Kick-off memo: training automation cell with a collaborative robot arm

Vocational schools want to teach a whole small production line in an ordinary classroom. Groups of students load a model car chassis, then watch it being identified, inspected, pressed together and picked up by the arm. They also program each step. We expect to build 60 cells a year. Production cost should stay under 30,000 euros per cell.

**Workpiece.** The model is 78 mm long, 40 mm wide over its wheels and weighs 14 g. Its body is 26 mm wide. The wheels are 16 mm across on a 50 mm wheelbase. Workpiece carriers must circulate without being handled. Pressing takes at least 150 N.

**Arm.** It carries 3 kg at the flange, tool included, and can present the tool at any angle. The flange follows ISO 9409-1-50-4-M6. The foot must also fit the schools' own stands, which take four M6 screws on a 110 mm circle. A school must be able to change a worn joint on site.

**Student places.** We need two, each with lockable storage, a tablet and a worktop between 700 and 900 mm high that carries 300 N. The line's own touch screen must tilt, and hold its angle against a 50 N push on the glass.

**Room.** The cell stands in a 2 m by 2 m bay. Everything rolls in through a door 900 mm wide and 2.0 m high. Total mass is at most 400 kg.

**Supply.** One 230 V socket, at most 900 W, and compressed air at 6 bar. Indoor use, dry.

**Safety.** Students work beside the running cell. Contact forces of arm and gripper stay within the 140 N that ISO/TS 15066 allows on a hand. Guarding distances follow ISO 13855. The arm's safety functions must reach performance level d.

Processes and suppliers are open.

---

**What the door and the bay decide**

A cell that fills most of a 2 m bay cannot pass a 900 mm door in one piece. I split it into four rolling units: two student trolleys in front, and behind them a conveyor station and a robot base, each 1200 mm long. The base sheets are 780 mm wide and the station's chassis 804 mm. Two steel bars tie the bases together, and the trolleys bolt to the front one. A single welded frame of the same layout would be about 1.6 m wide and would need dismantling at every door.

**Getting carriers back without hands**

One lane would leave students carrying pallets back. A return lane underneath needs two lifts and hides half the process. I put two lanes side by side, 160 mm apart, running in opposite directions. At each end a rodless air cylinder moves a fork that pushes the carrier across. An 8 mm bore at 6 bar gives 50 mm² × 0.6 MPa = 30 N, and a carrier of roughly 0.4 kg drags with only a few newtons.

Two narrow belts carry each acetal carrier by friction and slip under it when a stopper holds it. The worm gear motor's 1 N m at a 15.75 mm belt radius is 63 N. At 60 rpm the belt runs at about 100 mm/s. Tag readers sit under the waiting places, and a dark tower holds the inspection camera.

**Pressing, with students beside it**

A 16 mm cylinder gives 121 N at 6 bar, which is too little. A 20 mm bore gives 314 mm² × 0.6 MPa = 188 N, or about 170 N after friction.

That can trap a finger, so clear acrylic covers both lanes from the press to the rear end, with a light curtain across the one mouth. Curtain 12 ms, relay 10 ms and venting 35 ms ask for 2000 mm/s × 0.057 s = 114 mm. The beams stand about 130 mm from the pad. The venting valve screws straight into the cylinder, so no hose slows it.

**Where the arm stands**

A four-axis arm cannot tilt its tool, so the arm has six axes. The pick place is 488 mm from the base axis. With the hand upright, the first wrist axis must be 385 mm out and 1245 mm above the floor.

Bolted to the deck, the shoulder would be at 965 mm and the span √(385² + 280²) = 476 mm. The links give 244 + 213 = 457 mm, so that fails. A pedestal lifts the shoulder to 1242 mm, level with the wrist, and the span falls to 385 mm.

**Torque, joint by joint**

The flange's longest lever from the shoulder is 457 + √(85² + 92²) = 582 mm. Link weights are estimates.

| Joint | 3 kg load | Own weight | Total | Rated |
|---|---|---|---|---|
| Shoulder | 17.1 N m | 19 | 36 | 40 |
| Elbow | 10.0 N m | 7 | 17 | 24 |
| Wrist 1 | 3.7 N m | 1 | 5 | 7.8 |
| Wrist 2 | 2.7 N m | under 1 | under 4 | 7.8 |

The base turns about a vertical axis and sees only acceleration; it shares the shoulder's size. Wrist 3 carries a centred load on its own axis and shares the small size. Three joint sizes therefore cover six axes.

Planetary gears with 3 arcminutes of play would let the flange move 0.5 mm at 582 mm. I use 100:1 strain wave sets with frameless motors. The three sizes need 0.40, 0.24 and 0.08 N m before losses, from motors of 0.75, 0.5 and 0.25 N m. Crossed roller bearings take the tilting load. The 66 × 2 mm upper tube sees 56 N m / 6245 mm³ = 9 MPa at the shoulder's peak torque.

**The hand**

One gear motor with a brake turns a pinion between two racks, so the jaws stay centred over a 0 to 50 mm opening. Its 3.4 N m on a 9 mm pitch radius gives 189 N per rack. I allow a quarter for guide friction, which leaves about 140 N at each finger. Contact force limits the motor to 2.2 N m, and the grip to about 92 N. The 14 mm wide tips pass between the model's wheels, which leave 34 mm.

**Sixty a year, and the cost aim**

- Joint housings are sand-cast in A356 and bored. Die-casting tools do not pay at 60 to 120 pieces of a type a year, and milling from solid wastes most of the block. Cores and machined seats are the price.
- Panels are laser-cut steel of 1 to 2 mm, folded and powder-coated, with no press tools. Corners where two flanges meet get a relief.
- Flanges, stator carriers and rotor shafts are turned in aluminium. The output flanges and rotor shafts are 7075-T6.
- Posts, rails and mast are sawn aluminium profile; posts and mast are tapped in the core.
- Joint caps and touch panel corners are printed in nylon powder.
- The robot deck is six slotted planks weighing about 36 kg. A solid 32 mm plate would weigh 80 kg and still need threads wherever a teacher moves something.

Reducers, motors, bearings, cylinders, sensors, castors, PLCs and the arm controller are bought.

**A screen that stays put**

The touch panel tilts between two brackets. Disc springs press a fibre washer on each side with 600 N. At a friction coefficient of 0.3 and a 10.4 mm mean radius, two washers hold 3.7 N m. A 50 N push at the glass's edge, 46 mm from the axis, asks for 2.3 N m.

**Cables, hoses and stops**

The arm runs on 48 V. Two power cores and a data pair pass through the hollow joints from board to board, with a plug and a slack loop in each joint's branch. A slip ring lets the last joint turn endlessly. Mains and 24 V gear sits in a cabinet on the deck, and link cables feed the station. Five stop buttons act through two channels: they stop the arm, cut the belts and vent the air.

**Building and mending it**

1. Weld and coat the bases, then fit castors and deck.
2. Bolt the cabinet's shell to the deck, then fit its mounting plate and gear, and wire it.
3. Finish each motor spindle outside its housing, so that no press force passes through a ball bearing. Then close the joint.
4. Join the arm from foot to wrist, plugging the bus at each joint.
5. Build the lanes, then set tower, press, hood and touch panel over them.
6. Dock the units and teach the positions.

A worn joint comes off at its radial screws and bus plugs. The stator is bonded in, so the school swaps the whole joint.

**Check against the brief**

- Door: met. The widest unit is 804 mm and the mast's cable loop reaches 1.79 m.
- Bay: met at rest with the doors shut, at 1.59 × 1.66 m without mains plug and air hose. With a trolley door open it is missed: the door stands out 0.53 m in front, which is more than the bay has left. Whether it may open over the students' standing room is a question for the buyer; if not, two leaves of half the width would stand out 0.27 m of the 0.34 m left. How the second leaf hinges and locks is still to be worked out, and the model has single doors. Stretched to the rear, the finger tips reach about 0.77 m from the base axis and would leave the bay, so I set a safety plane at its rear edge to stop them.
- Mass: about 365 kg by estimate, with 30 kg of trolley ballast; to be weighed.
- Worktops: height met, at 782 mm. The 300 N is met, docked or loose. At mid-span it bends the 32 mm plywood with 300 N × 550 mm / 4 / 64,000 mm³ = 0.6 MPa, far below its strength. A loose trolley of about 30 kg would tip at roughly 300 N on its front edge, so each has a 15 kg steel plate screwed to the middle of its floor, which raises that to 300 N × 45/30 = 450 N.
- Tablets: met. Lockable storage: met. Each door has two quarter-turn cam locks. Anyone could turn them by a wing, so they have keyed plugs, and one key fits both.
- Carriers circulate unaided: met by layout.
- Press: met, about 170 N.
- Arm payload: not shown yet. At standstill the shoulder has only a tenth in hand on estimated link weights, so the links must be weighed and the acceleration torque worked out; then to be tested in motion. Far out in the fingers the limit is 1.5 kg.
- Tool at any angle, flange and foot patterns: met, with six axes, four M6 threads on 50 mm and four 6.6 mm holes on 110 mm.
- Joint change on site: met, as whole units. The first joint's lead runs to the connector in the foot, and the last joint's to the converter in the tool flange, both without a plug, so foot and tool flange are changed with their joints.
- Screen: met by calculation; friction to be tested.
- Supply: 600 W for the arm controller and about 270 W for the 24 V supply leave only 30 W of the 900 W. The 270 W assumes 89% efficiency at 240 W output, so the input at full load must be measured before this counts as met; if it is over, the 24 V branches must be set lower. Air is used at 6 bar. Dry indoor use: met, with painted, galvanised or blackened sheet steel.
- Contact force: to be tested. The gripper motor's rated torque already gives 142 N and its 4 N m peak 167 N, so I set its driver to limit the current to what gives 2.2 N m. Over two racks at 9 mm that is 122 N, even if the guides had no friction, and the rest covers the motor's spread. The arm needs a limit too: the shoulder's 56 N m peak would press with over 140 N at any lever under 400 mm, so its controller must hold the force within that.
- Guarding distance: met at the pad, with the venting time to be measured. Above its guide, the ram's top rises to 8 mm below the cylinder and could trap a finger, so both press guards reach up to 1 mm below the crosshead. Their upper corners are cut back by 11 mm, as the swinging hand would overlap them by up to 9 mm. The uprights behind them stay within its reach, and only the arm's software limits keep it off those.
- Performance level d: not yet assessed. Each joint has two processors and two read heads.
- Cost: not costed, so the 30,000 euros are still open; parts and assembly must be priced at 60 cells a year before release. Sand casting, folded sheet, shared joint sizes and stock profile serve it.

The arm has no hard stops. Its joint limits, and its distance from mast, press, pedestal and the bay's rear edge, depend on software. These limits must run as safety functions and be shown to reach performance level d.

I release no cell until mass, payload, screen, power draw, contact force and venting time are measured and within their limits, the arm's software limits and other safety functions are proven, the cost is shown to be under 30,000 euros, and the buyer has answered on the trolley doors.

design.py (build123d, millimetres) builds the pieces and their assembly, and ends with product, the parts list, where each made piece names the folder of its shop programs. Its other words: bodies: what moves as one, the first standing still; joins: how the copies of a body hold; joints: a tree, each at 0 in the pose drawn; stops: copies that meet at the end of a range; couples: gears, screws, belts and cables; cables: drawn only; order: each copy with the way it comes from, and how far; show: about six seconds of the product at work; carries: the load of its use; yearly: how many are made in a year; spec: the ratings, loads, sizes and flows of such a product; drives: what moves each axis; tools: tool points with their payload; tolerances: datums, sizes and fits that matter, by piece. Part 1 of 6:

FILE: design.py
"""Training automation cell: two trolleys, a twin-lane conveyor station and a six-axis collaborative arm on its base."""

import math
from collections import defaultdict, namedtuple
from dataclasses import dataclass

from build123d import *


X, Y, Z = Vector(1, 0, 0), Vector(0, 1, 0), Vector(0, 0, 1)
CUT = Mode.SUBTRACT
LEAD = 0.4  # lead-in chamfer of spigots, seats and shaft ends
SLIP = 0.03  # a spigot or bonded seat is this much under its bore
TIGHT = 0.02  # interference of a press fit
EDGE_BREAK = 0.3  # brushed onto the cut edges of panels and planks, which are too large to tumble
CORNER_RELIEF = 1  # radius in the blank between two flanges

# ---------------------------------------------------------------- threads and standard parts
PITCH = {2.5: 0.45, 3: 0.5, 4: 0.7, 5: 0.8, 6: 1, 8: 1.25, 10: 1.5, 12: 1.75, 16: 2}
CLEARANCE = {2.5: 2.9, 3: 3.4, 4: 4.5, 4.2: 4.5, 4.8: 5.5, 5: 5.5, 6: 6.6, 8: 9, 10: 11, 12: 13, 16: 17}
PILOT = {4.2: 3.2, 4.8: 3.7}  # for tapping screws
CAP_HEAD = {2.5: 4.5, 3: 5.5, 4: 7, 5: 8.5, 6: 10, 8: 13}
BUTTON_HEAD = {2.5: 4.7, 3: 5.7, 4: 7.6, 5: 9.5, 6: 10.5, 8: 14}
PAN_HEAD = {4.2: (8, 3.5), 4.8: (9.1, 4)}
KEY = {2.5: 2, 3: 2.5, 4: 3, 5: 4, 6: 5, 8: 6}
NUT = {5: (8, 4.7), 10: (16, 8.4), 12: (18, 10.8), 16: (24, 14.8)}
CLINCH = {6: (8.7, 11, 4)}  # shank, body, height
WASHER = (6.4, 12, 1.6)
FLAT_HEAD = 2.24  # countersunk head, in thread diameters
BEARINGS = {6700: (10, 15, 4), 6801: (12, 21, 5), 6802: (15, 24, 5)}

Slot = namedtuple("Slot", "mouth lip room depth core thread nut")
SLOTS = {20: Slot(6, 1.8, 11, 6, 4.2, 5, 4), 30: Slot(8, 2.2, 16.5, 9, 6.8, 8, 6), 40: Slot(8, 4.5, 20, 12, 6.8, 8, 6)}  # by profile size
Drilling = namedtuple("Drilling", "place d depth tap pitch thread_depth sink ream blind", defaults=(0, 0, 0, 0, False, False))


def frame(origin, z=Z, x=None):
    return Location(Plane(origin, x_dir=x, z_dir=z))


def polar(radius, angle, z=0):
    return Vector(radius * math.cos(math.radians(angle)), radius * math.sin(math.radians(angle)), z)


def bolt_circle(d, count, z, way=Z, start=0):
    """Screw places on a circle; a screw's head looks along way."""
    return [frame(polar(d / 2, start + 360 * k / count, z), way) for k in range(count)]


def spokes(d, count, z):
    """Places of radial screws on a cylinder."""
    return [frame(polar(d / 2, 360 * (k + 0.5) / count, z), polar(1, 360 * (k + 0.5) / count), Z) for k in range(count)]


def within(place, places):
    return [place * p for p in places]


def seen_from(place, places):
    return [place.inverse() * p for p in places]


def deeper(places, depth):
    return [p * Pos(0, 0, -depth) for p in places]


def point(place, x=0, y=0, z=0):
    return (place * Pos(x, y, z)).position


def heading(place, way=Z):
    return point(place, *way) - place.position


def plain(places, d, depth, start=0, **more):
    return [Drilling(p, d, depth, **more) for p in deeper(places, start)]


def clear(places, m, depth, start=0):
    return plain(places, CLEARANCE[m], depth, start)


def sunk(places, m, depth, below=0):
    """Countersunk holes for heads that lie so far below the surface."""
    return plain(places, CLEARANCE[m], depth, -below, sink=round(FLAT_HEAD * m + 2 * below, 2))


def tapped(places, m, depth, start=0, blind=True, pitch=None):
    pitch = pitch or PITCH[m]
    return plain(places, round((m - pitch) * 10 + 0.01) / 10, depth + 3 * pitch * blind, start, tap=m, pitch=pitch, thread_depth=depth, blind=blind)


def drill(holes):
    """Cuts drilled, tapped and countersunk holes from the part that is being built."""
    tools = []
    for h in holes:
        mouth = (h.tap or h.d) / 2
        side = [(h.sink / 2, 0), (mouth, mouth - h.sink / 2)] if h.sink else [(mouth, 0)]
        side += [(mouth, -h.thread_depth), (h.d / 2, -h.thread_depth), (h.d / 2, -h.depth)] if h.tap and h.blind else [(mouth, -h.depth)]
        outline = [(0, 0), *side, (0, -h.depth - 0.3 * h.d * h.blind)]
        tools.append(h.place * Rot(0, 0, 50) * Solid.revolve(Face(Wire.make_polygon([(r, 0, z) for r, z in outline])), 360, Axis.Z))
    add(tools, mode=CUT)


def corners(profile):
    """The points of a turned profile (r, z) or (r, z, chamfer), with the chamfers cut."""
    out = []
    for before, (r, z, *cut), after in zip([profile[-1], *profile], profile, [*profile[1:], profile[0]]):
        for other in (before, after) if cut else ():
            share = cut[0] / math.dist((r, z), other[:2])
            out.append((r + (other[0] - r) * share, z + (other[1] - z) * share))
        out += [] if cut else [(r, z)]
    return out


def half_section(profile):
    with BuildSketch(Plane.XZ) as section:
        with BuildLine():
            Polyline(*corners(profile), close=True)
        make_face()
    return section.sketch


def outline_on(plane, points, radius=0):
    with BuildSketch(plane) as outline:
        with BuildLine():
            Polyline(*points, close=True)
        make_face()
        if radius:
            fillet(outline.vertices(), radius)
    return outline.sketch


def block(x0, x1, y0, y1, z0, z1, radius=0, mode=Mode.ADD):
    """Adds or cuts a block between these faces, its upright edges rounded."""
    with BuildSketch(Plane.XY.offset(z0)) as plan:
        with Locations(((x0 + x1) / 2, (y0 + y1) / 2)):
            RectangleRounded(abs(x1 - x0), abs(y1 - y0), radius) if radius else Rectangle(abs(x1 - x0), abs(y1 - y0))
    extrude(plan.sketch, amount=z1 - z0, mode=mode)


def rod(d, z0, z1, at=Location(), mode=Mode.ADD):
    with Locations(at * Pos(0, 0, (z0 + z1) / 2)):
        Cylinder(d / 2, abs(z1 - z0), mode=mode)


def hexagon(across, z0, z1, mode=Mode.ADD):
    with BuildSketch(Plane.XY.offset(z0)) as plan:
        RegularPolygon(across / 2, 6, major_radius=False)
    extrude(plan.sketch, amount=z1 - z0, mode=mode)


def oblong(length, width, z0, z1, at=(0, 0), turn=0, mode=CUT):
    with BuildSketch(Plane.XY.offset(z0)) as plan:
        with Locations(at):
            SlotOverall(length, width, rotation=turn)
    extrude(plan.sketch, amount=z1 - z0, mode=mode)


def make_ring(bore, outside, height):
    with BuildPart() as ring:
        rod(outside, 0, height)
        Hole(bore / 2)
    return ring.part


def panel(length, width, t, left=0, right=0, front=0, back=0, relief=0):
    """Sheet on z = 0 with flanges folded up to these heights; sizes are over the outside, and the inner radius is t. relief rounds out each corner where two flanges meet."""
    x0, x1 = -length / 2 + 2 * t * bool(left), length / 2 - 2 * t * bool(right)
    y0, y1 = -width / 2 + 2 * t * bool(front), width / 2 - 2 * t * bool(back)
    relieved = [(x, y) for x, a in ((x0, left), (x1, right)) for y, b in ((y0, front), (y1, back)) if relief and a and b]
    with BuildPart() as sheet:
        block(x0, x1, y0, y1, 0, t)
        if relieved:
            with Locations(*relieved):
                Hole(relief)
        for height, root, end, out in ((left, (x0, y0), (x0, y1), -X), (right, (x1, y1), (x1, y0), X), (front, (x1, y0), (x0, y0), -Y), (back, (x0, y1), (x1, y1), Y)):
            if height:
                near, far = [relief * (corner in relieved) for corner in (root, end)]
                with BuildSketch(Plane(root, x_dir=out, z_dir=out.cross(Z)).offset(near)):
                    with BuildLine():
                        CenterArc((0, 2 * t), 2 * t, -90, 90)
                        Polyline((2 * t, 2 * t), (2 * t, height), (t, height), (t, 2 * t))
                        CenterArc((0, 2 * t), t, -90, 90)
                        Line((0, t), (0, 0))
                    make_face()
                extrude(amount=math.dist(root, end) - near - far)
    return sheet.part


def break_edges(sheet, t, size):
    """Chamfers both edges of every cut that the sheet has so far; size 0 leaves it as the laser cuts it."""
    is_cut = lambda f: 2 * f.area < t * sum(e.length for e in f.edges()) and any(math.isclose(e.length, t, abs_tol=1e-4) for e in f.edges())
    cuts, skins = [{e for f in sheet.faces() if is_cut(f) == wanted for e in f.edges()} for wanted in (True, False)]
    if size:
        chamfer([e for e in sheet.edges() if e in cuts and e in skins], size)


def folded_section(path, t):
    """The section of a strip folded along this middle line, with an inner radius of t."""
    with BuildSketch() as section:
        with BuildLine():
            FilletPolyline(*path, radius=1.5 * t)
        trace(line_width=t)
    return section.sketch


def t_slot(slot):
    """The section of a T-slot that opens toward +y at the origin."""
    side = [(slot.mouth / 2, 1), (slot.mouth / 2, -slot.lip), (slot.room / 2, -slot.lip), (slot.room / 2, -slot.lip - 0.35 * (slot.depth - slot.lip)),
            (slot.mouth / 2 - 0.3, -slot.depth)]
    return outline_on(Plane.XY, [*[(-x, y) for x, y in side], *side[::-1]])


def profile_section(size):
    slot = SLOTS[size]
    with BuildSketch() as section:
        RectangleRounded(size, size, size / 10)
        with PolarLocations(size / 2, 4):
            add(t_slot(slot), rotation=-90, mode=CUT)
        Circle(slot.core / 2, mode=CUT)
        if size == 40:
            with GridLocations(30, 30, 2, 2):
                RectangleRounded(5, 5, 1.5, mode=CUT)
    return section.sketch


def end_threads(size, length, ends=(0, 1)):
    places = [frame((0, 0, length * end), Z if end else -Z) for end in ends]
    return [h._replace(blind=False, depth=h.thread_depth) for h in tapped(places, SLOTS[size].thread, 3 * SLOTS[size].thread)]


def make_profile(size, length, holes=()):
    with BuildPart() as profile:
        extrude(profile_section(size), amount=length)
        if holes:
            drill(holes)
    return profile.part


def make_cap_screw(m, length):
    with BuildPart() as screw:
        rod(m, -length, 0)
        rod(CAP_HEAD[m], 0, m)
        hexagon(KEY[m], 0.45 * m, m, CUT)
    return screw.part


def make_button_screw(m, length):
    r, high = BUTTON_HEAD[m] / 2, 0.55 * m
    with BuildPart() as screw:
        revolve(half_section([(0, -length), (m / 2, -length), (m / 2, 0), (r, 0), (r, 0.15 * high), (0.85 * r, 0.5 * high), (0.45 * r, high), (0, high)]), Axis.Z)
        hexagon(0.6 * m, 0.3 * high, high, CUT)
    return screw.part


def make_flat_screw(m, length):
    r = FLAT_HEAD * m / 2
    with BuildPart() as screw:
        revolve(half_section([(0, -length), (m / 2, -length), (m / 2, m / 2 - r), (r, 0), (0, 0)]), Axis.Z)
        hexagon(0.62 * m, -0.45 * m, 0, CUT)
    return screw.part


def make_tapping_screw(d, length):
    r, high = PAN_HEAD[d][0] / 2, PAN_HEAD[d][1]
    with BuildPart() as screw:
        revolve(half_section([(0, -length), (0.1 * d, -length), (d / 2, 0.8 * d - length), (d / 2, 0), (r, 0), (r, 0.55 * high), (0.65 * r, high), (0, high)]), Axis.Z)
        block(-d / 2, d / 2, -0.4, 0.4, high / 2, high, mode=CUT)
        block(-0.4, 0.4, -d / 2, d / 2, high / 2, high, mode=CUT)
    return screw.part


def make_set_screw(m, length):
    with BuildPart() as screw:
        rod(m, -length, 0)
        hexagon(m / 2, -m / 2, 0, CUT)
    return screw.part


def make_nut(m):
    with BuildPart() as nut:
        hexagon(NUT[m][0], 0, NUT[m][1])
        Hole(m / 2)
    return nut.part


def make_clinch_nut(m):
    shank, body, high = CLINCH[m]
    with BuildPart() as nut:
        rod(body, 0, high)
        rod(shank, -0.9, 0)
        Hole(m / 2)
    return nut.part


def slot_nut_height(size):
    return round(0.6 * (SLOTS[size].depth - SLOTS[size].lip), 1)


def make_slot_nut(size):
    """Slides along x under the lips of the slot; z = 0 is the lips' underside."""
    slot, low = SLOTS[size], slot_nut_height(size)
    side = [(slot.mouth / 2 - 0.2, slot.lip - 0.6), (slot.mouth / 2 - 0.2, 0), (slot.room / 2 - 0.6, 0), (slot.room / 2 - 0.6, -low / 2), (slot.mouth / 2 + 0.6, -low)]
    with BuildPart() as nut:
        extrude(outline_on(Plane.YZ, [*[(-y, z) for y, z in side], *side[::-1]]), amount=1.3 * slot.nut, both=True)
        Hole(slot.nut / 2)
    return nut.part


def make_bearing_ring(number, inner):
    # the row of balls is drawn as a rib of the outer ring that runs in the inner ring's groove
    bore, outside, width = BEARINGS[number]
    race, play = (bore + 0.32 * (outside - bore)) / 2, 0 if inner else 0.05
    groove = [(race + play, 0), (race + play, 0.35 * width + play), (race - 0.4 + play, 0.35 * width + play)]
    back = (bore if inner else outside) / 2
    return make_turned([(back, 0), *groove, *[(r, width - z) for r, z in groove[::-1]], (back, width)])


def make_dowel(d, length):
    with BuildPart() as pin:
        rod(d, 0, length)
        chamfer(pin.edges().filter_by(GeomType.CIRCLE), d / 10)
    return pin.part


# ---------------------------------------------------------------- arm
SHOULDER_HEIGHT, UPPER_ARM, FOREARM = 152, 244, 213
SHOULDER_OFFSET, ELBOW_OFFSET, WRIST_OFFSET, WRIST_STEP, FLANGE_OFFSET = 120, 93, 104, 85, 92
UPPER_TUBE, FORE_TUBE, TUBE_WALL = 66, 54, 2
FOOT_D, FOOT_PCD, FOOT_PLATE = 128, 110, 12
FOOT_DOWEL, FOOT_CONE, CONNECTOR_Z = (5, 12), (4, 50), 36  # locating pins; flare and height of the foot's cone, with the connector in it
TOOL_D, TOOL_PCD, TOOL_PILOT, TOOL_DOWEL, TOOL_FLOOR = 63, 50, 31.5, 6, 14  # ISO 9409-1-50-4-M6
RATIO = 100
LIP = 2  # from a housing's output face to the next link
BLEND = 4  # between barrel and branch
BAND, BAND_STRETCH = 2, 0.021  # rubber band over a coupling: its wall, and the share by which it is under size
CABLE_TUBE, CABLE_BORE, SHAFT_BORE, NOSE_D, FLANGE_FLOOR = 10, 8.1, 11, 14, 4  # from tube 10.5 x 1.2
RACE_BORE, FLANGE_PILOT, CUP_PILOT, BOSS_T, HUB_COUNT = 10.6, 4, 2.5, 3, 8  # the output bearing centres flange and flexspline over these lengths
ROTOR_SEAT, REAR_SEAT, TUBE_JOURNAL = BEARINGS[6802][1] - TIGHT / 2, BEARINGS[6802][1] + TIGHT / 2, CABLE_TUBE - TIGHT / 2  # bearing fits N7, H7 and g6
TUBE_SHANK, TUBE_TIP, TUBE_ROOT, TUBE_LEDGE = 9.8, 9, 1 - FLANGE_FLOOR, 8.5  # the cable tube is relieved past its journal, and stands on a ledge in the flange
RETAINER, RETAINER_PCD, ABUTMENT, SPACER_BORE = (21.6, 35, 1), 29.5, 17.5, 15.05  # both rings of the front rotor bearing are held both ways
MOTOR_RING_HUB, MOTOR_RING_Z, OUTPUT_RING_Z = 14, 3, 5.5  # each encoder ring sits on a shoulder so far behind the housing
CARRIER_T, PLATE_T, PLATE_SPIGOT, RING_D, RING_T = 6.5, 2.5, 5.5, 20, 2  # the encoder rings pass the rear plate's bore
WAVE_SPRING, WAVE_STRIP, WAVE_PRESS = (21, 23.8, 1.5), 0.3, 0.2  # bore, outside and fitted height; it preloads the floating rear bearing
STAR_D, STAR_T, STAR_SEAT, STAR_BORE, STAR_BELOW, SKIRT = 38, 2, 17, 18, 13, (39.6, 41.6)  # the plate's skirt keeps all leads off the star wheel
SOLENOID, BRAKE_PIN, BRAKE_STROKE, SOLENOID_R, SOLENOID_ANGLE = (10, 12), 3, 3, 18.4, 330
BOARD_D, BOARD_T, BOARD_HOLE, BOARD_PCD, BOARD_SCREW_HOLE, STANDOFF, HEAD_R = 58, 1.6, 9, 46, 2.7, 6, 16
HEAD_ANGLE, MONITOR_HEAD_ANGLE, MONITOR_ANGLE = 240, 120, 115  # each safety channel has its own read head; the monitor's socket is under the board
LEAD_R, PHASE_ANGLE = 23, 205  # where bus and motor leads pass the rear plate
NOTCH_WIDTH, NOTCHES = 5.6, ((17.5, 0), (20.2, PHASE_ANGLE))  # they are laid into these notches of the board
BUSH, LEAD_BUSH = (6, 8), (3.4, 4.3)  # they line the housing's window and the rear plate's holes
# mouths of the board's sockets, and the ways that they face
SOCKETS = {"shaft": (Vector(-7.5, -3), 0), "branch": (Vector(16.5, 0), 0), "motor": (Vector(-20, 12.5), 180), "encoder": (polar(26, HEAD_ANGLE), HEAD_ANGLE),
           "brake": (polar(26, SOLENOID_ANGLE), SOLENOID_ANGLE), "monitor": (polar(26, MONITOR_ANGLE), MONITOR_ANGLE)}
CORE_D, CORE_BEND = 1.5, 6  # bus and motor leads are loose ETFE cores of 0.6 mm2
BUS_PLUG, BUS_PLUG_TURN = (22, 7), 35  # each coupling has one, on the floor of its branch
STAR_COLLAR, STAR_PLAY, SLIP_RING, SLIP_SLEEVE, CONVERTER = (22, 4), 0.1, (6.5, 14), (6.3, CABLE_BORE + 0.2, 10), (32, 32, 18)
CAP_HEIGHT, CAP_WALL, CAP_SEAT, SEAL_CORD, SEAL_Z = 20, 1.8, 16.1, 1.5, 1


@dataclass(frozen=True)
class JointSize:
    """One size of joint. z runs from the housing's output face to its cap, and the branch points along x."""
    name: str
    d: int  # barrel
    length: int
    out: int  # output face to the branch's axis
    branch: int  # barrel's axis to the branch's face
    socket: int
    rim_screw: int
    rim_count: int
    gear: int  # frame size of the strain wave set
    spline_d: int
    spline_w: float
    spline_pcd: int
    spline_count: int
    tie_screw: int
    pitch_d: float
    cup: float
    boss: float
    boss_pcd: int
    cup_screw: int
    pilot: int
    hub_screw: int
    race_d: int  # crossed roller bearing
    race_w: int
    hub_d: int
    hub_pcd: int
    stack: int  # motor
    overhang: float
    air_gap: int
    rotor_bore: int

    spline_z = property(lambda s: s.race_w + s.cup)
    carrier_z = property(lambda s: s.spline_z + s.spline_w)
    stack_z = property(lambda s: s.carrier_z + CARRIER_T + 0.5 + s.overhang)
    windings_top = property(lambda s: s.stack_z + s.stack + s.overhang)
    star_z = property(lambda s: s.length - STAR_BELOW)
    board_z = property(lambda s: s.length + PLATE_T + STANDOFF)
    rear_bore = property(lambda s: s.d - 12)
    plate_d = property(lambda s: s.d - 2.5)
    neck = property(lambda s: s.d - 2)
    band_bore = property(lambda s: round(s.neck * (1 - BAND_STRETCH), 1))
    rim_wall = property(lambda s: s.rim_screw + 2)
    rim_z = property(lambda s: s.rim_screw + 1.5)  # from the branch's face to the radial screws
    spigot = property(lambda s: 2 * s.rim_z)
    floor_x = property(lambda s: s.rear_bore / 2 + 3.5)
    window_r = property(lambda s: s.socket / 2 - 5)
    window_z = property(lambda s: s.out + s.window_r)


LARGE = JointSize("Size 2", 90, 106, 58, 60, 80, 4, 8, 20, 70, 7.5, 62, 8, 40, 50.8, 21.5, 32, 24, 5, 14, 4, 78, 12, 48, 40, 10, 5, 51, 40)
MIDDLE = JointSize("Size 1", 76, 88, 46, 52, 68, 3, 8, 17, 60, 6.5, 54, 8, 40, 43.2, 21.5, 28, 21, 4, 13, 4, 68, 11, 40, 32, 10, 4.5, 43, 33)
SMALL = JointSize("Size 0", 64, 74, 38, 45, 56, 3, 4, 14, 50, 6, 44, 6, 35, 35.6, 18.5, 25, 19, 3, 13, 3, 56, 10, 30, 24, 8, 4, 35, 26)
LONG_BRANCH = WRIST_OFFSET - SMALL.out - LIP
FOOT_HEIGHT = SHOULDER_HEIGHT - LARGE.out - LIP
ELBOW_LEG, ELBOW_NOSE, ELBOW_WALL = ELBOW_OFFSET - MIDDLE.out - LIP, 46, 5
TOOL_LENGTH = FLANGE_OFFSET - SMALL.out - LIP
TOOL_SOCKET_AT = frame((TOOL_D / 2, 0, 26), X, Z)
RIM_SINK = 0.3  # radial screws lie this far under the round face
COLLAR_LENGTH = {LARGE: 24, MIDDLE: 14, SMALL: 6}  # beyond the branch's face
TUBE_STOP = {LARGE: 0, MIDDLE: 0, SMALL: -1}
CLOCK_PIN, CLOCK_Z, CLOCK_LENGTH = 2, 2.5, {LARGE: 12, MIDDLE: 6, SMALL: 6}  # a radial pin clocks each collar on its tube
UPPER_TUBE_LENGTH = UPPER_ARM - LARGE.branch - MIDDLE.branch - TUBE_STOP[LARGE] - TUBE_STOP[MIDDLE]
FORE_TUBE_LENGTH = FOREARM - ELBOW_NOSE - SMALL.branch - 2 * TUBE_STOP[SMALL]


def rim_screws(s):
    """Radial screws of a coupling, about the socket's face; z points out of the socket."""
    return spokes(s.neck - 2 * RIM_SINK, s.rim_count, -s.rim_z)


def socket_holes(s, face):
    return sunk(within(face, rim_screws(s)), s.rim_screw, (s.neck - s.socket) / 2 + 0.5, RIM_SINK)


def spigot_holes(s, face):
    return tapped(within(face, spokes(s.socket, s.rim_count, -s.rim_z)), s.rim_screw, s.rim_wall + 0.5, blind=False)


def tie_screws(s):
    """They clamp the output bearing, the housing's rib and the circular spline to the carrier."""
    return bolt_circle(s.spline_pcd, s.spline_count, s.carrier_z + CARRIER_T - 1 - s.tie_screw, -Z, 180 / s.spline_count)


def cup_screws(s):
    """Class 12.9: their friction holds 157, 84 and 43 N m, more than the brakes' slip clutches pass."""
    return bolt_circle(s.boss_pcd, HUB_COUNT, s.race_w + BOSS_T)


def hub_screws(s):
    return bolt_circle(s.hub_pcd, HUB_COUNT, -FLANGE_FLOOR, -Z, 180 / HUB_COUNT)


def plate_screws(s):
    return bolt_circle(s.d - 7.4, 3, s.length + PLATE_T, Z, 90)


def retainer_screws(z):
    return bolt_circle(RETAINER_PCD, 3, z)


def board_screws(z):
    return bolt_circle(BOARD_PCD, 3, z, Z, 60)


def head_places(s):
    return [Rot(0, 0, angle) * Pos(HEAD_R, 0, s.length + PLATE_T) for angle in (HEAD_ANGLE, MONITOR_HEAD_ANGLE)]


HEAD_SCREWS = [Pos(0, y, 2) for y in (-8, 8)]


def branch_face(s, branch=None):
    return frame((branch or s.branch, 0, s.out), X, Z)


def housing_skin(s, branch, stock=0):
    """Barrel and branch with their blend; stock lengthens the three ends."""
    with BuildPart() as skin:
        rod(s.d, -10, s.length + 10)
        rod(s.neck, 0, branch + stock, frame((0, 0, s.out), X, Z))
        fillet([e for e in skin.edges() if e.geom_type not in (GeomType.CIRCLE, GeomType.LINE)], BLEND)
        block(-s.d, 2 * s.d, -s.d, s.d, -stock, s.length + stock, mode=Mode.INTERSECT)
    return skin.part


def housing_bores(s):
    """Diameter, from and to: output bearing, room for the cup, circular spline and stator, rear plate."""
    return [(s.race_d, 0, s.race_w), (round(s.pitch_d + 2), s.race_w, s.spline_z), (s.spline_d, s.spline_z, s.stack_z + s.stack),
            (s.rear_bore, s.stack_z + s.stack, s.length)]


def branch_bores(s, branch):
    """Diameter and depth: the socket, and the cable room behind it."""
    return [(s.socket, s.spigot + 1), (s.socket - 1, branch - s.floor_x)]


def housing_holes(s, branch):
    ties = [frame((*tuple(p.position)[:2], s.race_w), -Z) for p in tie_screws(s)]
    window = [frame((s.floor_x, 0, s.window_z), X)]
    return clear(ties, 3, s.cup) + tapped(plate_screws(s), 2.5, 7, PLATE_T) + plain(window, BUSH[1], 4.5) + socket_holes(s, branch_face(s, branch))


def make_housing(s, branch):
    with BuildPart() as housing:
        add(housing_skin(s, branch))
        for d, z0, z1 in housing_bores(s):
            rod(d, z0, z1, mode=CUT)
        for d, depth in branch_bores(s, branch):
            rod(d, -depth, 0, branch_face(s, branch), CUT)
        for mouth, d in ((frame((0, 0, 0), -Z), s.race_d), (Pos(0, 0, s.length), s.rear_bore), (branch_face(s, branch), s.socket)):
            with Locations(mouth * Pos(0, 0, -LEAD / 2)):
                Cone(d / 2, d / 2 + LEAD, LEAD, mode=CUT)
        drill(housing_holes(s, branch))
    return housing.part


ELBOW_FACES = [(MIDDLE, frame((0, 0, ELBOW_LEG), Z, X)), (SMALL, frame((ELBOW_NOSE, 0, 0), X, Z))]


def elbow_body(wall=0, stock=0):
    """The bend from the elbow joint (z) to the forearm (x); with wall, the room inside it."""
    r, nose = MIDDLE.neck / 2 - wall, SMALL.neck / 2 - wall
    with BuildPart() as bend:
        with BuildSketch(Plane.YZ):
            with BuildLine():
                CenterArc((0, 0), r, -90, 90)
                Polyline((r, 0), (r, ELBOW_LEG + stock), (0, ELBOW_LEG + stock), (0, -r))
            make_face()
        revolve(axis=Axis.Z)
        with BuildSketch(Plane.XZ):
            with BuildLine():
                Polyline((0, 0), (0, r - 1.5), (ELBOW_NOSE - 11, nose), (ELBOW_NOSE + stock, nose), (ELBOW_NOSE + stock, 0), close=True)
            make_face()
        revolve(axis=Axis.X)
    return bend.part


def elbow_holes():
    return [h for s, face in ELBOW_FACES for h in socket_holes(s, face)]


def make_elbow():
    with BuildPart() as elbow:
        add(elbow_body())
        add(elbow_body(ELBOW_WALL, 1), mode=CUT)
        for s, face in ELBOW_FACES:
            rod(s.socket, -s.spigot - 0.5, 0, face, CUT)
            with Locations(face * Pos(0, 0, -LEAD / 2)):
                Cone(s.socket / 2, s.socket / 2 + LEAD, LEAD, mode=CUT)
        drill(elbow_holes())
    return elbow.part


def make_turned(profile, holes=()):
    with BuildPart() as piece:
        revolve(half_section(profile), Axis.Z)
        if holes:
            drill(holes)
    return piece.part


def output_flange_profile(s):
    spigot, end = (s.socket - SLIP) / 2, -LIP - s.spigot
    return [((CABLE_TUBE + SLIP) / 2, FLANGE_PILOT, LEAD), ((s.pilot - SLIP) / 2, FLANGE_PILOT, LEAD), ((s.pilot - SLIP) / 2, 0), (s.hub_d / 2 - 0.5, 0),
            (s.hub_d / 2 - 0.5, -0.5), (s.neck / 2, -0.5), (s.neck / 2, -LIP),
            (spigot, -LIP), (spigot, end, LEAD), (s.socket / 2 - s.rim_wall, end, LEAD), (s.socket / 2 - s.rim_wall, -FLANGE_FLOOR),
            (TUBE_LEDGE / 2, -FLANGE_FLOOR, LEAD), (TUBE_LEDGE / 2, TUBE_ROOT), ((CABLE_TUBE + SLIP) / 2, TUBE_ROOT)]


def cable_tube_profile(s):
    """In the joint's heights. The shank passes the bearing freely, and a taper leads the journal in."""
    journal, shank, tip, ring = TUBE_JOURNAL / 2, TUBE_SHANK / 2, (TUBE_TIP - SLIP) / 2, s.length + OUTPUT_RING_Z
    return [(CABLE_BORE / 2, TUBE_ROOT), (journal, TUBE_ROOT, 0.3), (journal, s.spline_z), (shank, s.spline_z + 1), (shank, ring), (tip, ring),
            (tip, ring + RING_T, 0.2), (CABLE_BORE / 2, ring + RING_T)]


def output_flange_holes(s):
    return clear(hub_screws(s), s.hub_screw, FLANGE_FLOOR) + spigot_holes(s, Pos(0, 0, -LIP))


def carrier_profile(s):
    """Holds the front rotor bearing; the stator sits on its rim."""
    r, seat, top = (s.spline_d - SLIP) / 2, ROTOR_SEAT / 2, s.stack_z - s.carrier_z
    return [(seat - 1.2, 0), (r, 0, LEAD), (r, top), (s.spline_d / 2 - 1.3, top), (s.spline_d / 2 - 1.3, CARRIER_T), (seat, CARRIER_T, LEAD),
            (seat, CARRIER_T - BEARINGS[6802][2]), (seat - 1.2, CARRIER_T - BEARINGS[6802][2])]


def carrier_holes(s):
    ties = tapped(bolt_circle(s.spline_pcd, s.spline_count, 0, -Z, 180 / s.spline_count), 3, CARRIER_T, blind=False)
    return ties + tapped(retainer_screws(CARRIER_T), 2.5, CARRIER_T, blind=False)


def make_bearing_retainer():
    """Takes the wave generator's thrust toward the cap: 120 N when the brake slips."""
    with BuildPart() as retainer:
        add(make_ring(*RETAINER))
        drill(clear(retainer_screws(RETAINER[2]), 2.5, RETAINER[2]))
    return retainer.part


def bearing_spacer_profile():
    """Between the wave generator's hub and the front bearing's inner ring."""
    high = CARRIER_T - BEARINGS[6802][2] + 0.5
    return [(SPACER_BORE / 2, 0, 0.2), (ABUTMENT / 2, 0), (ABUTMENT / 2, high), (SPACER_BORE / 2, high, 0.2)]


def star_collar_profile():
    """Slides up to the shaft's shoulder, which keeps it off the star wheel; the rear bearing shuts it in."""
    (outside, rim), high = STAR_COLLAR, STAR_BELOW - STAR_T - STAR_PLAY - PLATE_SPIGOT
    return [(SPACER_BORE / 2, 0, 0.2), (outside / 2, 0), (outside / 2, rim, LEAD), (ABUTMENT / 2, rim), (ABUTMENT / 2, high), (SPACER_BORE / 2, high, 0.2)]


def rotor_shaft_profile(s):
    """From the nose, on which the wave generator is pressed up to the spacer, to the seat of the encoder ring, in the joint's heights."""
    nose, journal, magnets, star = (NOSE_D + 2 * TIGHT) / 2, (BEARINGS[6802][0] + TIGHT / 2) / 2, (s.rotor_bore - SLIP) / 2, (STAR_SEAT + TIGHT) / 2
    tip, front, top, collar, ring = s.spline_z + 0.5, s.carrier_z + CARRIER_T, s.stack_z + s.stack, s.star_z + STAR_T + STAR_PLAY, s.length + MOTOR_RING_Z
    web, hub = s.stack_z - 1.2, (MOTOR_RING_HUB + TIGHT / 2) / 2
    return [(SHAFT_BORE / 2, tip), (nose, tip, 0.3), (nose, s.carrier_z - 0.2), (journal, s.carrier_z - 0.2, 0.2), (journal, front), (ABUTMENT / 2, front),
            (ABUTMENT / 2, web), (magnets + 1.5, web), (magnets + 1.5, s.stack_z), (magnets, s.stack_z), (magnets, top, 0.3), (10, top), (10, s.star_z), (star, s.star_z),
            (star, collar, 0.2), (journal, collar), (journal, ring, 0.2), (hub, ring), (hub, ring + RING_T, 0.3), (SHAFT_BORE / 2, ring + RING_T)]


def rear_plate_profile(s):
    """The rear bearing slides in its seat, against the wave spring."""
    seat, r, (inner, outer) = REAR_SEAT / 2, (s.rear_bore - SLIP) / 2, [d / 2 for d in SKIRT]
    floor = BEARINGS[6802][2] + WAVE_SPRING[2] - PLATE_SPIGOT
    return [(seat, -PLATE_SPIGOT, LEAD), (inner, -PLATE_SPIGOT), (inner, -STAR_BELOW), (outer, -STAR_BELOW), (outer, -PLATE_SPIGOT), (r, -PLATE_SPIGOT, LEAD), (r, 0),
            (s.plate_d / 2, 0), (s.plate_d / 2, PLATE_T, LEAD), (WAVE_SPRING[0] / 2, PLATE_T), (WAVE_SPRING[0] / 2, floor), (seat, floor)]


def lead_ways(z):
    """Of the bus and of the motor leads."""
    return [Pos(polar(LEAD_R, angle, z)) for angle in (0, PHASE_ANGLE)]


def rear_plate_holes(s):
    own, through = Pos(0, 0, s.length), PLATE_T + PLATE_SPIGOT
    ways = plain(lead_ways(PLATE_T), LEAD_BUSH[1], through) + plain([Pos(polar(SOLENOID_R, SOLENOID_ANGLE, PLATE_T))], SOLENOID[0] + 0.1, PLATE_T + STAR_BELOW)
    threads = board_screws(PLATE_T) + deeper(seen_from(own, [head * screw for head in head_places(s) for screw in HEAD_SCREWS]), 2)
    return clear(seen_from(own, plate_screws(s)), 2.5, PLATE_T) + ways + tapped(threads, 2.5, through, blind=False)


def make_wave_spring():
    bore, outside, high = WAVE_SPRING
    low, top = WAVE_STRIP / 2, high + WAVE_PRESS - WAVE_STRIP / 2
    half = [(1.5, top), (4.5, low), (7, low), (10, top), (outside / 2 + 1, top)]
    with BuildPart() as spring:
        extrude(Plane.XZ * folded_section([*[(-x, z) for x, z in half[::-1]], *half], WAVE_STRIP), amount=outside / 2, both=True)
        add(make_ring(bore, outside, high + 1), mode=Mode.INTERSECT)
    return spring.part


def foot_profile():
    r, socket = LARGE.neck / 2, LARGE.socket / 2
    return [(socket + 2, 0), (FOOT_D / 2, 0, LEAD), (FOOT_D / 2, FOOT_PLATE, 2), (r + FOOT_CONE[0], FOOT_PLATE), (r, FOOT_PLATE + FOOT_CONE[1]), (r, FOOT_HEIGHT),
            (socket, FOOT_HEIGHT, LEAD), (socket, 30), (socket + 2, 15)]


FOOT_SCREWS = bolt_circle(FOOT_PCD, 4, FOOT_PLATE, Z, 45)
FOOT_DOWELS = bolt_circle(FOOT_PCD, 2, 0)
FOOT_SLOT = (FOOT_DOWEL[0] + 2, FOOT_DOWEL[0] + SLIP, 7)  # length, width, depth: the second dowel only clocks the foot
CONNECTOR_AT = frame((0, LARGE.neck / 2 + FOOT_CONE[0] * (1 - (CONNECTOR_Z - FOOT_PLATE) / FOOT_CONE[1]), CONNECTOR_Z), (0, *FOOT_CONE[::-1]), X)
CONNECTOR_THREAD, CONNECTOR_PLUG = 8, 40


def foot_holes():
    dowel = plain(deeper(FOOT_DOWELS[:1], -FOOT_PLATE), FOOT_DOWEL[0] + TIGHT, FOOT_PLATE, ream=True)
    connector = tapped([CONNECTOR_AT], 20, CONNECTOR_THREAD + 1, blind=False, pitch=1.5)
    return clear(FOOT_SCREWS, 6, FOOT_PLATE) + dowel + connector + socket_holes(LARGE, Pos(0, 0, FOOT_HEIGHT))


def make_arm_foot():
    with BuildPart() as foot:
        revolve(half_section(foot_profile()), Axis.Z)
        drill(foot_holes())
        oblong(*FOOT_SLOT[:2], 0, FOOT_SLOT[2], FOOT_DOWELS[1].position)
    return foot.part


def collar_profile(s, tube):
    """Plugs into a branch at z = 0 and takes the bonded tube."""
    spigot, bore, seat = (s.socket - SLIP) / 2, min(s.socket / 2 - s.rim_wall, tube / 2 - TUBE_WALL), tube / 2 + 0.05
    back = [(bore, -2), (s.socket / 2 - s.rim_wall, -2)] if s.socket / 2 - s.rim_wall > bore else []
    return [(s.socket / 2 - s.rim_wall, -s.spigot), (spigot, -s.spigot, LEAD), (spigot, 0), (s.neck / 2, 0), (s.neck / 2, 2 * CLOCK_Z), (tube / 2 + 2, COLLAR_LENGTH[s]),
            (seat, COLLAR_LENGTH[s], LEAD), (seat, TUBE_STOP[s]), (bore, TUBE_STOP[s]), *back]


def collar_holes(s, tube):
    return spigot_holes(s, Location()) + plain([frame((s.neck / 2, 0, CLOCK_Z), X)], CLOCK_PIN, (s.neck - tube) / 2 + 0.5, ream=True)


def arm_tube_holes(tube, length, near, far):
    """Both lie in one line, so that the joints' axes come out parallel."""
    places = [frame((tube / 2, 0, z), X) for z in (CLOCK_Z - TUBE_STOP[near], length - CLOCK_Z + TUBE_STOP[far])]
    return plain(places, CLOCK_PIN + TIGHT, TUBE_WALL + 0.5, ream=True)


def make_arm_tube(tube, length, near, far):
    with BuildPart() as pipe:
        rod(tube, 0, length)
        Hole(tube / 2 - TUBE_WALL)
        drill(arm_tube_holes(tube, length, near, far))
    return pipe.part


UPPER_LINK, FORE_LINK = (UPPER_TUBE, UPPER_TUBE_LENGTH, LARGE, MIDDLE), (FORE_TUBE, FORE_TUBE_LENGTH, SMALL, SMALL)


def tool_flange_profile():
    """z = 0 is the socket's face, toward the last joint."""
    socket, r = SMALL.socket / 2, TOOL_D / 2
    return [(socket, 0, LEAD), (SMALL.neck / 2, 0), (SMALL.neck / 2, SMALL.spigot), (r, SMALL.spigot + 0.5), (r, TOOL_LENGTH, 1), (TOOL_PILOT / 2, TOOL_LENGTH, LEAD),
            (TOOL_PILOT / 2, TOOL_LENGTH - 6),
            (6, TOOL_LENGTH - 6), (6, TOOL_LENGTH - TOOL_FLOOR), (socket - 1, TOOL_LENGTH - TOOL_FLOOR), (socket - 1, SMALL.spigot + 1), (socket, SMALL.spigot + 1)]


def tool_flange_holes():
    threads = tapped(bolt_circle(TOOL_PCD, 4, TOOL_LENGTH, Z, 45), 6, 9)
    dowel = plain([Pos(0, TOOL_PCD / 2, TOOL_LENGTH)], TOOL_DOWEL, 7, ream=True, blind=True)
    return threads + dowel + tapped([TOOL_SOCKET_AT], 8, 5.5, blind=False, pitch=1) + socket_holes(SMALL, frame((0, 0, 0), -Z, X))


def make_tool_socket():
    """M8 eight-pole socket with its angled plug."""
    with BuildPart() as plug:
        rod(8, -6, 0)
        block(-14, 24, -9, 9, 0, 20, 4)
        fillet(plug.edges().group_by(Axis.Z)[-1], 3)
    return plug.part


def make_band(s):
    return make_ring(s.band_bore, s.band_bore + 2 * BAND, s.spigot + 0.5)


def make_star_wheel():
    with BuildPart() as star:
        with BuildSketch() as plan:
            Circle(STAR_BORE / 2 + 3.5)
            RectangleRounded(STAR_D, 5, 0.5)
            RectangleRounded(5, STAR_D, 0.5)
            fillet([v for v in plan.vertices() if abs(math.hypot(v.X, v.Y) - STAR_BORE / 2 - 3.5) < 0.01 and min(abs(v.X), abs(v.Y)) > 1], 2)
            Circle(STAR_BORE / 2, mode=CUT)
        extrude(amount=STAR_T)
    return star.part


def cap_outline(s, wall):
    r, top = s.plate_d / 2 + 0.8 * SEAL_CORD + CAP_WALL - wall, CAP_HEIGHT - wall
    with BuildSketch(Plane.XZ) as section:
        with BuildLine():
            Polyline((0, top), (0, 0.3), (r, 0.3), (r, 7), (r - 0.9, top - 2))
            RadiusArc((r - 0.9, top - 2), (0, top), -((r - 0.9) ** 2 + 4) / 4)
        make_face()
        fillet(section.vertices().sort_by_distance((r, top - 2, 0))[0], 5 - wall)
    return section.sketch


def make_cap(s):
    """z = 0 is the housing's rear face. The tongue lies over the branch."""
    with BuildPart() as cap:
        revolve(cap_outline(s, 0), Axis.Z)
        with Locations((0.24 * s.d, 0, 0.3)):
            Cone(0.35 * s.d, 0.24 * s.d, CAP_HEIGHT - 4, align=(Align.CENTER, Align.CENTER, Align.MIN))
        revolve(cap_outline(s, CAP_WALL), Axis.Z, mode=CUT)
        ledge, seal_top = s.plate_d / 2 + 0.15, SEAL_Z + SEAL_CORD / 2 + 0.1
        revolve(half_section([(ledge, seal_top), (ledge + 1.5, seal_top), (ledge + 1.5, seal_top + 2.5), (ledge, seal_top + 1)]), Axis.Z)
        for place in board_screws(0):
            rod(6, PLATE_T + STANDOFF + BOARD_T, CAP_SEAT - 2, place)
            rod(8.4, CAP_SEAT - 4, CAP_SEAT + 1.5, place)
        drill(clear(board_screws(CAP_SEAT), 2.5, 7) + plain(board_screws(CAP_HEIGHT), 5.2, CAP_HEIGHT - CAP_SEAT))
    return cap.part


def make_cap_seal(s):
    """O-ring as squeezed between rear plate and cap."""
    with BuildPart() as seal:
        with BuildSketch(Plane.XZ):
            with Locations((s.plate_d / 2 + 0.4 * SEAL_CORD, 0)):
                Circle(SEAL_CORD / 2)
        revolve(axis=Axis.Z)
    return seal.part


def make_drive_board():
    with BuildPart() as board:
        rod(BOARD_D, 0, BOARD_T)
        Hole(BOARD_HOLE / 2)
        with Locations(*board_screws(0)):
            Hole(BOARD_SCREW_HOLE / 2)
        for root, angle in NOTCHES:
            oblong(BOARD_D, NOTCH_WIDTH, 0, BOARD_T, polar(root + BOARD_D / 2, angle), angle)
    return board.part


def race_threads(s):
    return tapped(deeper(cup_screws(s), BOSS_T), s.cup_screw, s.race_w, blind=False) + tapped(deeper(hub_screws(s), FLANGE_FLOOR), s.hub_screw, s.race_w, blind=False)


def make_inner_race(s):
    """Its recess centres the output flange, and its spigot the flexspline; both are ground with the raceway."""
    spigot, top, floor = (s.pilot - TIGHT / 2) / 2, s.race_w + CUP_PILOT, FLANGE_PILOT + 0.5
    return make_turned([(s.pilot / 2, 0, LEAD), (s.hub_d / 2, 0), (s.hub_d / 2, s.race_w), (spigot, s.race_w), (spigot, top, LEAD), (RACE_BORE / 2, top),
                        (RACE_BORE / 2, floor), (s.pilot / 2, floor)], race_threads(s))


def make_outer_race(s):
    seat = tie_screws(s)[0].position.Z
    holes = clear(tie_screws(s), 3, s.race_w) + plain(tie_screws(s), 6, seat, -seat)
    return make_turned([(s.hub_d / 2 + 0.05, 0), (s.race_d / 2, 0), (s.race_d / 2, s.race_w, LEAD), (s.hub_d / 2 + 0.05, s.race_w)], holes)


def make_circular_spline(s):
    # the fine teeth are drawn as a smooth face
    holes = clear(bolt_circle(s.spline_pcd, s.spline_count, 0, -Z, 180 / s.spline_count), 3, s.spline_w)
    return make_turned([(s.pitch_d / 2 + 0.05, 0), (s.spline_d / 2, 0, LEAD), (s.spline_d / 2, s.spline_w), (s.pitch_d / 2 + 0.05, s.spline_w)], holes)


def make_flexspline(s):
    r, top, bore = s.pitch_d / 2 - 0.1, s.cup + s.spline_w - 0.3, s.pilot / 2
    profile = [(bore, 0), (s.boss / 2, 0), (s.boss / 2, 0.6), (r, 0.6, 1.5), (r, top), (r - 0.6, top), (r - 0.6, 1.2, 1.2), (s.boss / 2 + 0.5, 1.2),
               (s.boss / 2 + 0.5, BOSS_T), (bore, BOSS_T)]
    return make_turned(profile, clear(bolt_circle(s.boss_pcd, HUB_COUNT, BOSS_T), s.cup_screw, BOSS_T))


def make_wave_generator(s):
    """Its hub reaches into the cup and holds the cable tube's bearing."""
    r, seat, top = s.pitch_d / 2 - 0.8, (BEARINGS[6700][1] - TIGHT / 2) / 2, s.spline_w - 0.5
    return make_turned([(seat, -4), (10, -4), (10, 0), (r, 0), (r, top), (r - 1.5, top), (r - 1.5, top - 2), (r - 4, top - 2), (r - 4, top), (NOSE_D / 2, top),
                        (NOSE_D / 2, 0), (seat, 0)])


def make_stator(s):
    """The laminated stack, with the windings' heads at both ends."""
    with BuildPart() as stator:
        add(make_ring(s.air_gap, s.spline_d - SLIP, s.stack))
        with Locations((0, 0, -s.overhang), (0, 0, s.stack)):
            add(make_ring(s.air_gap + 2.6, s.spline_d - 3.6, s.overhang))
    return stator.part


def make_brake_solenoid():
    d, length = SOLENOID
    with BuildPart() as solenoid:
        rod(d, -length, 0)
        rod(d + 1.5, 0, 1.5)
        rod(5.1, -4 - BRAKE_STROKE, -1, mode=CUT)
        rod(BRAKE_PIN + 0.1, -length, -4, mode=CUT)
    return solenoid.part


def make_brake_pin():
    """Drawn pulled in, as under power; without power its spring pushes it between the star wheel's arms."""
    with BuildPart() as pin:
        rod(5, -4, -1)
        rod(BRAKE_PIN, STAR_T + 0.5 - STAR_BELOW - PLATE_T, -4)
    return pin.part


def make_slip_ring(stem):
    """z = 0 is the board's underside. The stem's flange lies flush in the board, and the case turns with the cable tube."""
    d, length = SLIP_RING
    with BuildPart() as part:
        if stem:
            rod(BOARD_HOLE - 0.1, 0, BOARD_T)
            rod(3, 2 - length, 0)
        else:
            rod(d, -length, -0.2)
            rod(3.05, 1.9 - length, 0, mode=CUT)
    return part.part


def bus_plug_place(s):
    """x runs from the window's lead into the socket, and z = 0 is the branch's floor."""
    return frame((s.floor_x, 0, s.window_z), X, Z) * Rot(0, 0, 180 - BUS_PLUG_TURN) * Pos(CORE_BEND + 1, 0, 0)


def make_bus_connector(plug):
    """Keyed and latched; the socket stands on an adhesive foot."""
    length, side = BUS_PLUG
    box = lambda x0, x1, half, mode=Mode.ADD: block(x0, x1, -half, half, CORE_BEND - half, CORE_BEND + half, mode=mode)
    with BuildPart() as part:
        if plug:
            box(length - 8, length, side / 2)
            box(length - 15, length - 8, side / 2 - 1)
        else:
            box(0, length - 8, side / 2)
            block(3, length - 8, -side / 2, side / 2, 0, CORE_BEND - side / 2)
            box(length - 15, length - 8, side / 2 - 1, CUT)
    return part.part


def make_encoder_head():
    with BuildPart() as head:
        block(-4, 4, -11, 11, 0, 2, 1)
        block(RING_D / 2 + 0.4 - HEAD_R, 4, -5, 5, 0.5, 5.2)
        drill(clear(HEAD_SCREWS, 2.5, 2))
    return head.part


def make_standoff():
    with BuildPart() as standoff:
        hexagon(4.5, 0, STANDOFF)
        rod(2.5, -6, 0)
        rod(2.5, 1, STANDOFF, mode=CUT)
    return standoff.part


# ---------------------------------------------------------------- gripper; z runs from the tool flange to the finger tips
COUPLING_D, COUPLING_LENGTH, COUPLING_BORE, COUPLING_FLOOR, COUPLING_END = 75, 52, 62, 8.5, 68
BODY_D, NECK_D, NECK, BODY_END, GUIDE_T = 66, 58, (58, 82), 118, 4
MOTOR_FACE, RACK_HEIGHT, RACK_PLAY, GRIP_MOTOR_D, GRIP_MOTOR_LENGTH, GRIP_SHAFT = 100, 12, 0.1, 32, 74, 6
RACK_FLOOR = BODY_END - RACK_HEIGHT - RACK_PLAY
MODULE, PINION_TEETH, BACKLASH, RACK_LENGTH, RACK_BACK, RACK_X = 1, 18, 0.1, 41, 18, 14
JAW_TRAVEL, TONGUE, JAW_END, FINGER_TIP, FINGER_W, FINGER_T = 25, (6, 16), 141, 188, 24, 8
FINGER_PAD = (14, 20, 3)  # as wide as the finger's tip, which goes between the model's wheels
PINION_R = MODULE * PINION_TEETH / 2
COUPLING_SCREWS = bolt_circle(TOOL_PCD, 4, COUPLING_FLOOR, Z, 45)
BODY_SCREWS = spokes(COUPLING_END - 2 * RIM_SINK, 4, COUPLING_LENGTH - 4.5)
GRIP_MOTOR_SCREWS = bolt_circle(26, 4, RACK_FLOOR - 0.1, Z, 45)
GUIDE_SCREWS = [Pos(x, y, BODY_END + GUIDE_T) for x in (-25, 25) for y in (-10, 10)]
JAW_SCREWS = [Pos(RACK_X, y, JAW_END) for y in (-4.5, 4.5)]
WRIST_CAMERA_AT = frame((0, COUPLING_D / 2, 25), Y, X)
GRIPPER_LEAD_AT = frame((COUPLING_D / 2, 0, 16), X, Z)
GRIPPER_BUSH = (3.2, 5)
WRIST_CAMERA_SCREWS = [Pos(0, y, 3) for y in (-8, 8)]
WRIST_CAMERA, LENS_Z = (38, 28, 18), 11
LENS_TILT = 20  # outward, so that the whole field of 40 degrees passes the hand
RACK_COVER, RACK_COVER_Z, RACK_COVER_PLAY = (40, 35.5), (99, 121.6), 0.4  # width and reach from the axis; the racks run out into it
RACK_COVER_SCREWS = [frame((x, RACK_COVER[1], (MOTOR_FACE + RACK_FLOOR) / 2), Y) for x in (-6, 6)]
JAW_TURNS = {"jaw A": Location(), "jaw B": Rot(0, 0, 180)}

def coupling_profile():
    r, bore = COUPLING_D / 2, COUPLING_BORE / 2
    return [(6, -3), ((TOOL_PILOT - SLIP) / 2, -3, LEAD), ((TOOL_PILOT - SLIP) / 2, 0), (BODY_D / 2, 0), (r, 11), (r, 38), (COUPLING_END / 2, 43),
            (COUPLING_END / 2, COUPLING_LENGTH), (bore, COUPLING_LENGTH, LEAD), (bore, COUPLING_FLOOR), (6, COUPLING_FLOOR)]


def coupling_holes():
    dowel = plain([frame((0, TOOL_PCD / 2, 0), -Z)], TOOL_DOWEL + 0.1, COUPLING_FLOOR)
    camera = tapped(within(WRIST_CAMERA_AT, WRIST_CAMERA_SCREWS), 3, 7, 3, blind=False)
    return clear(COUPLING_SCREWS, 6, COUPLING_FLOOR) + dowel + camera + plain([WRIST_CAMERA_AT, GRIPPER_LEAD_AT], GRIPPER_BUSH[1], 7) + sunk(BODY_SCREWS, 3, 3.5,
            RIM_SINK)


def gripper_body_profile():
    top, spigot = COUPLING_LENGTH - 9, (COUPLING_BORE - SLIP) / 2
    return [(26, top), (spigot, top, LEAD), (spigot, COUPLING_LENGTH), (BODY_D / 2, COUPLING_LENGTH), (BODY_D / 2, BODY_END), (6, BODY_END), (6, MOTOR_FACE),
            (26, MOTOR_FACE)]


def gripper_body_holes():
    rim = tapped(spokes(COUPLING_BORE, 4, COUPLING_LENGTH - 4.5), 3, 5.5, blind=False)
    covers = tapped([turn * p for turn in JAW_TURNS.values() for p in RACK_COVER_SCREWS], 3, 7, RACK_COVER[1] - BODY_D / 2)
    return rim + covers + sunk(GRIP_MOTOR_SCREWS, 3, RACK_FLOOR - MOTOR_FACE, 0.1) + tapped(GUIDE_SCREWS, 3, 8, GUIDE_T)


def make_gripper_body():
    with BuildPart() as body:
        revolve(half_section(gripper_body_profile()), Axis.Z)
        revolve(half_section([(NECK_D / 2, NECK[0]), (BODY_D, NECK[0]), (BODY_D, NECK[1]), (NECK_D / 2, NECK[1])]), Axis.Z, mode=CUT)
        block(-RACK_BACK - RACK_PLAY / 2, RACK_BACK + RACK_PLAY / 2, -BODY_D, BODY_D, RACK_FLOOR, BODY_END, mode=CUT)
        drill(gripper_body_holes())
    return body.part


def make_rack_cover():
    """Shuts one end of the racks' channel."""
    (wide, reach), room = RACK_COVER, RACK_BACK + RACK_COVER_PLAY
    with BuildPart() as cover:
        block(-wide / 2, wide / 2, 0, reach, *RACK_COVER_Z, 2)
        rod(BODY_D, *RACK_COVER_Z, mode=CUT)
        block(-room, room, 0, (RACK_LENGTH + JAW_TRAVEL) / 2 + RACK_COVER_PLAY, RACK_FLOOR - RACK_COVER_PLAY, BODY_END + RACK_COVER_PLAY, mode=CUT)
        drill(clear(RACK_COVER_SCREWS, 3, 5))
    return cover.part


def guide_plate_holes():
    return sunk(seen_from(Pos(0, 0, BODY_END), GUIDE_SCREWS), 3, GUIDE_T)


def make_guide_plate():
    with BuildPart() as plate:
        rod(BODY_D, 0, GUIDE_T)
        for side in (-1, 1):
            oblong(TONGUE[1] + JAW_TRAVEL + 0.2, TONGUE[0] + 0.5, 0, GUIDE_T, (side * RACK_X, 0), 90)
        drill(guide_plate_holes())
    return plate.part


PINION_WIDTH, KEY_W, KEY_TOP = 10, 2, 4


def make_pinion():
    base, tip, root = PINION_R * math.cos(math.radians(20)), PINION_R + MODULE, PINION_R - 1.25 * MODULE
    involute = lambda r: math.degrees(math.tan(math.acos(base / r)) - math.acos(base / r))
    half = 90 / PINION_TEETH - math.degrees(BACKLASH / 2 / PINION_R) + involute(PINION_R)
    with BuildPart() as pinion:
        with BuildSketch():
            with BuildLine():
                for k in range(PINION_TEETH):
                    at, step = 360 * k / PINION_TEETH, 360 / PINION_TEETH
                    for side in (-1, 1):
                        Line(polar(root, at + side * half), polar(base, at + side * half))
                        ThreePointArc(*[polar(r, at + side * (half - involute(r))) for r in (base, PINION_R + 0.1, tip)])
                    Line(polar(tip, at - half + involute(tip)), polar(tip, at + half - involute(tip)))
                    Line(polar(root, at + half), polar(root, at + step - half))
            make_face()
            Circle(GRIP_SHAFT / 2, mode=CUT)
        extrude(amount=PINION_WIDTH)
        block(0, KEY_TOP, -KEY_W / 2, KEY_W / 2, 0, PINION_WIDTH, mode=CUT)
    return pinion.part


def rack_holes():
    return tapped([Pos(p.position.X, p.position.Y, RACK_HEIGHT) for p in JAW_SCREWS], 3, 8)


def make_rack():
    """Lies at +x of the pinion, with a gap on y = 0."""
    pitch, slope = math.pi * MODULE, math.tan(math.radians(20))
    with BuildPart() as rack:
        block(PINION_R - MODULE, RACK_BACK, -RACK_LENGTH / 2, RACK_LENGTH / 2, 0, RACK_HEIGHT)
        with BuildSketch():
            with GridLocations(1, pitch, 1, 13):
                wide = pitch / 4 + BACKLASH / 2
                flank = [(PINION_R - MODULE, wide + slope * MODULE), (PINION_R + 1.25 * MODULE, wide - 1.25 * slope * MODULE)]
                Polygon(*[(x, -y) for x, y in flank], *flank[::-1], align=None)
        extrude(amount=RACK_HEIGHT, mode=CUT)
        drill(rack_holes())
    return rack.part


JAW_TOP = BODY_END - RACK_PLAY / 2
JAW_REACH = JAW_TRAVEL / 2 + FINGER_PAD[2]
JAW_PLAN, JAW_R, TONGUE_HEIGHT = (1, RACK_BACK + 1, -TONGUE[1] / 2 - 1, JAW_REACH), 2, GUIDE_T + 0.2
FINGER_AT = frame((0, JAW_REACH + FINGER_T, 0), -Y, X)
FINGER_SCREWS = [frame((6.5, JAW_REACH + FINGER_T, z), Y) for z in (127.5, 136.5)]


def jaw_holes():
    own = Pos(0, 0, JAW_TOP)
    return sunk(seen_from(own, JAW_SCREWS), 3, JAW_END - JAW_TOP) + tapped(seen_from(own, FINGER_SCREWS), 4, 10, FINGER_T)
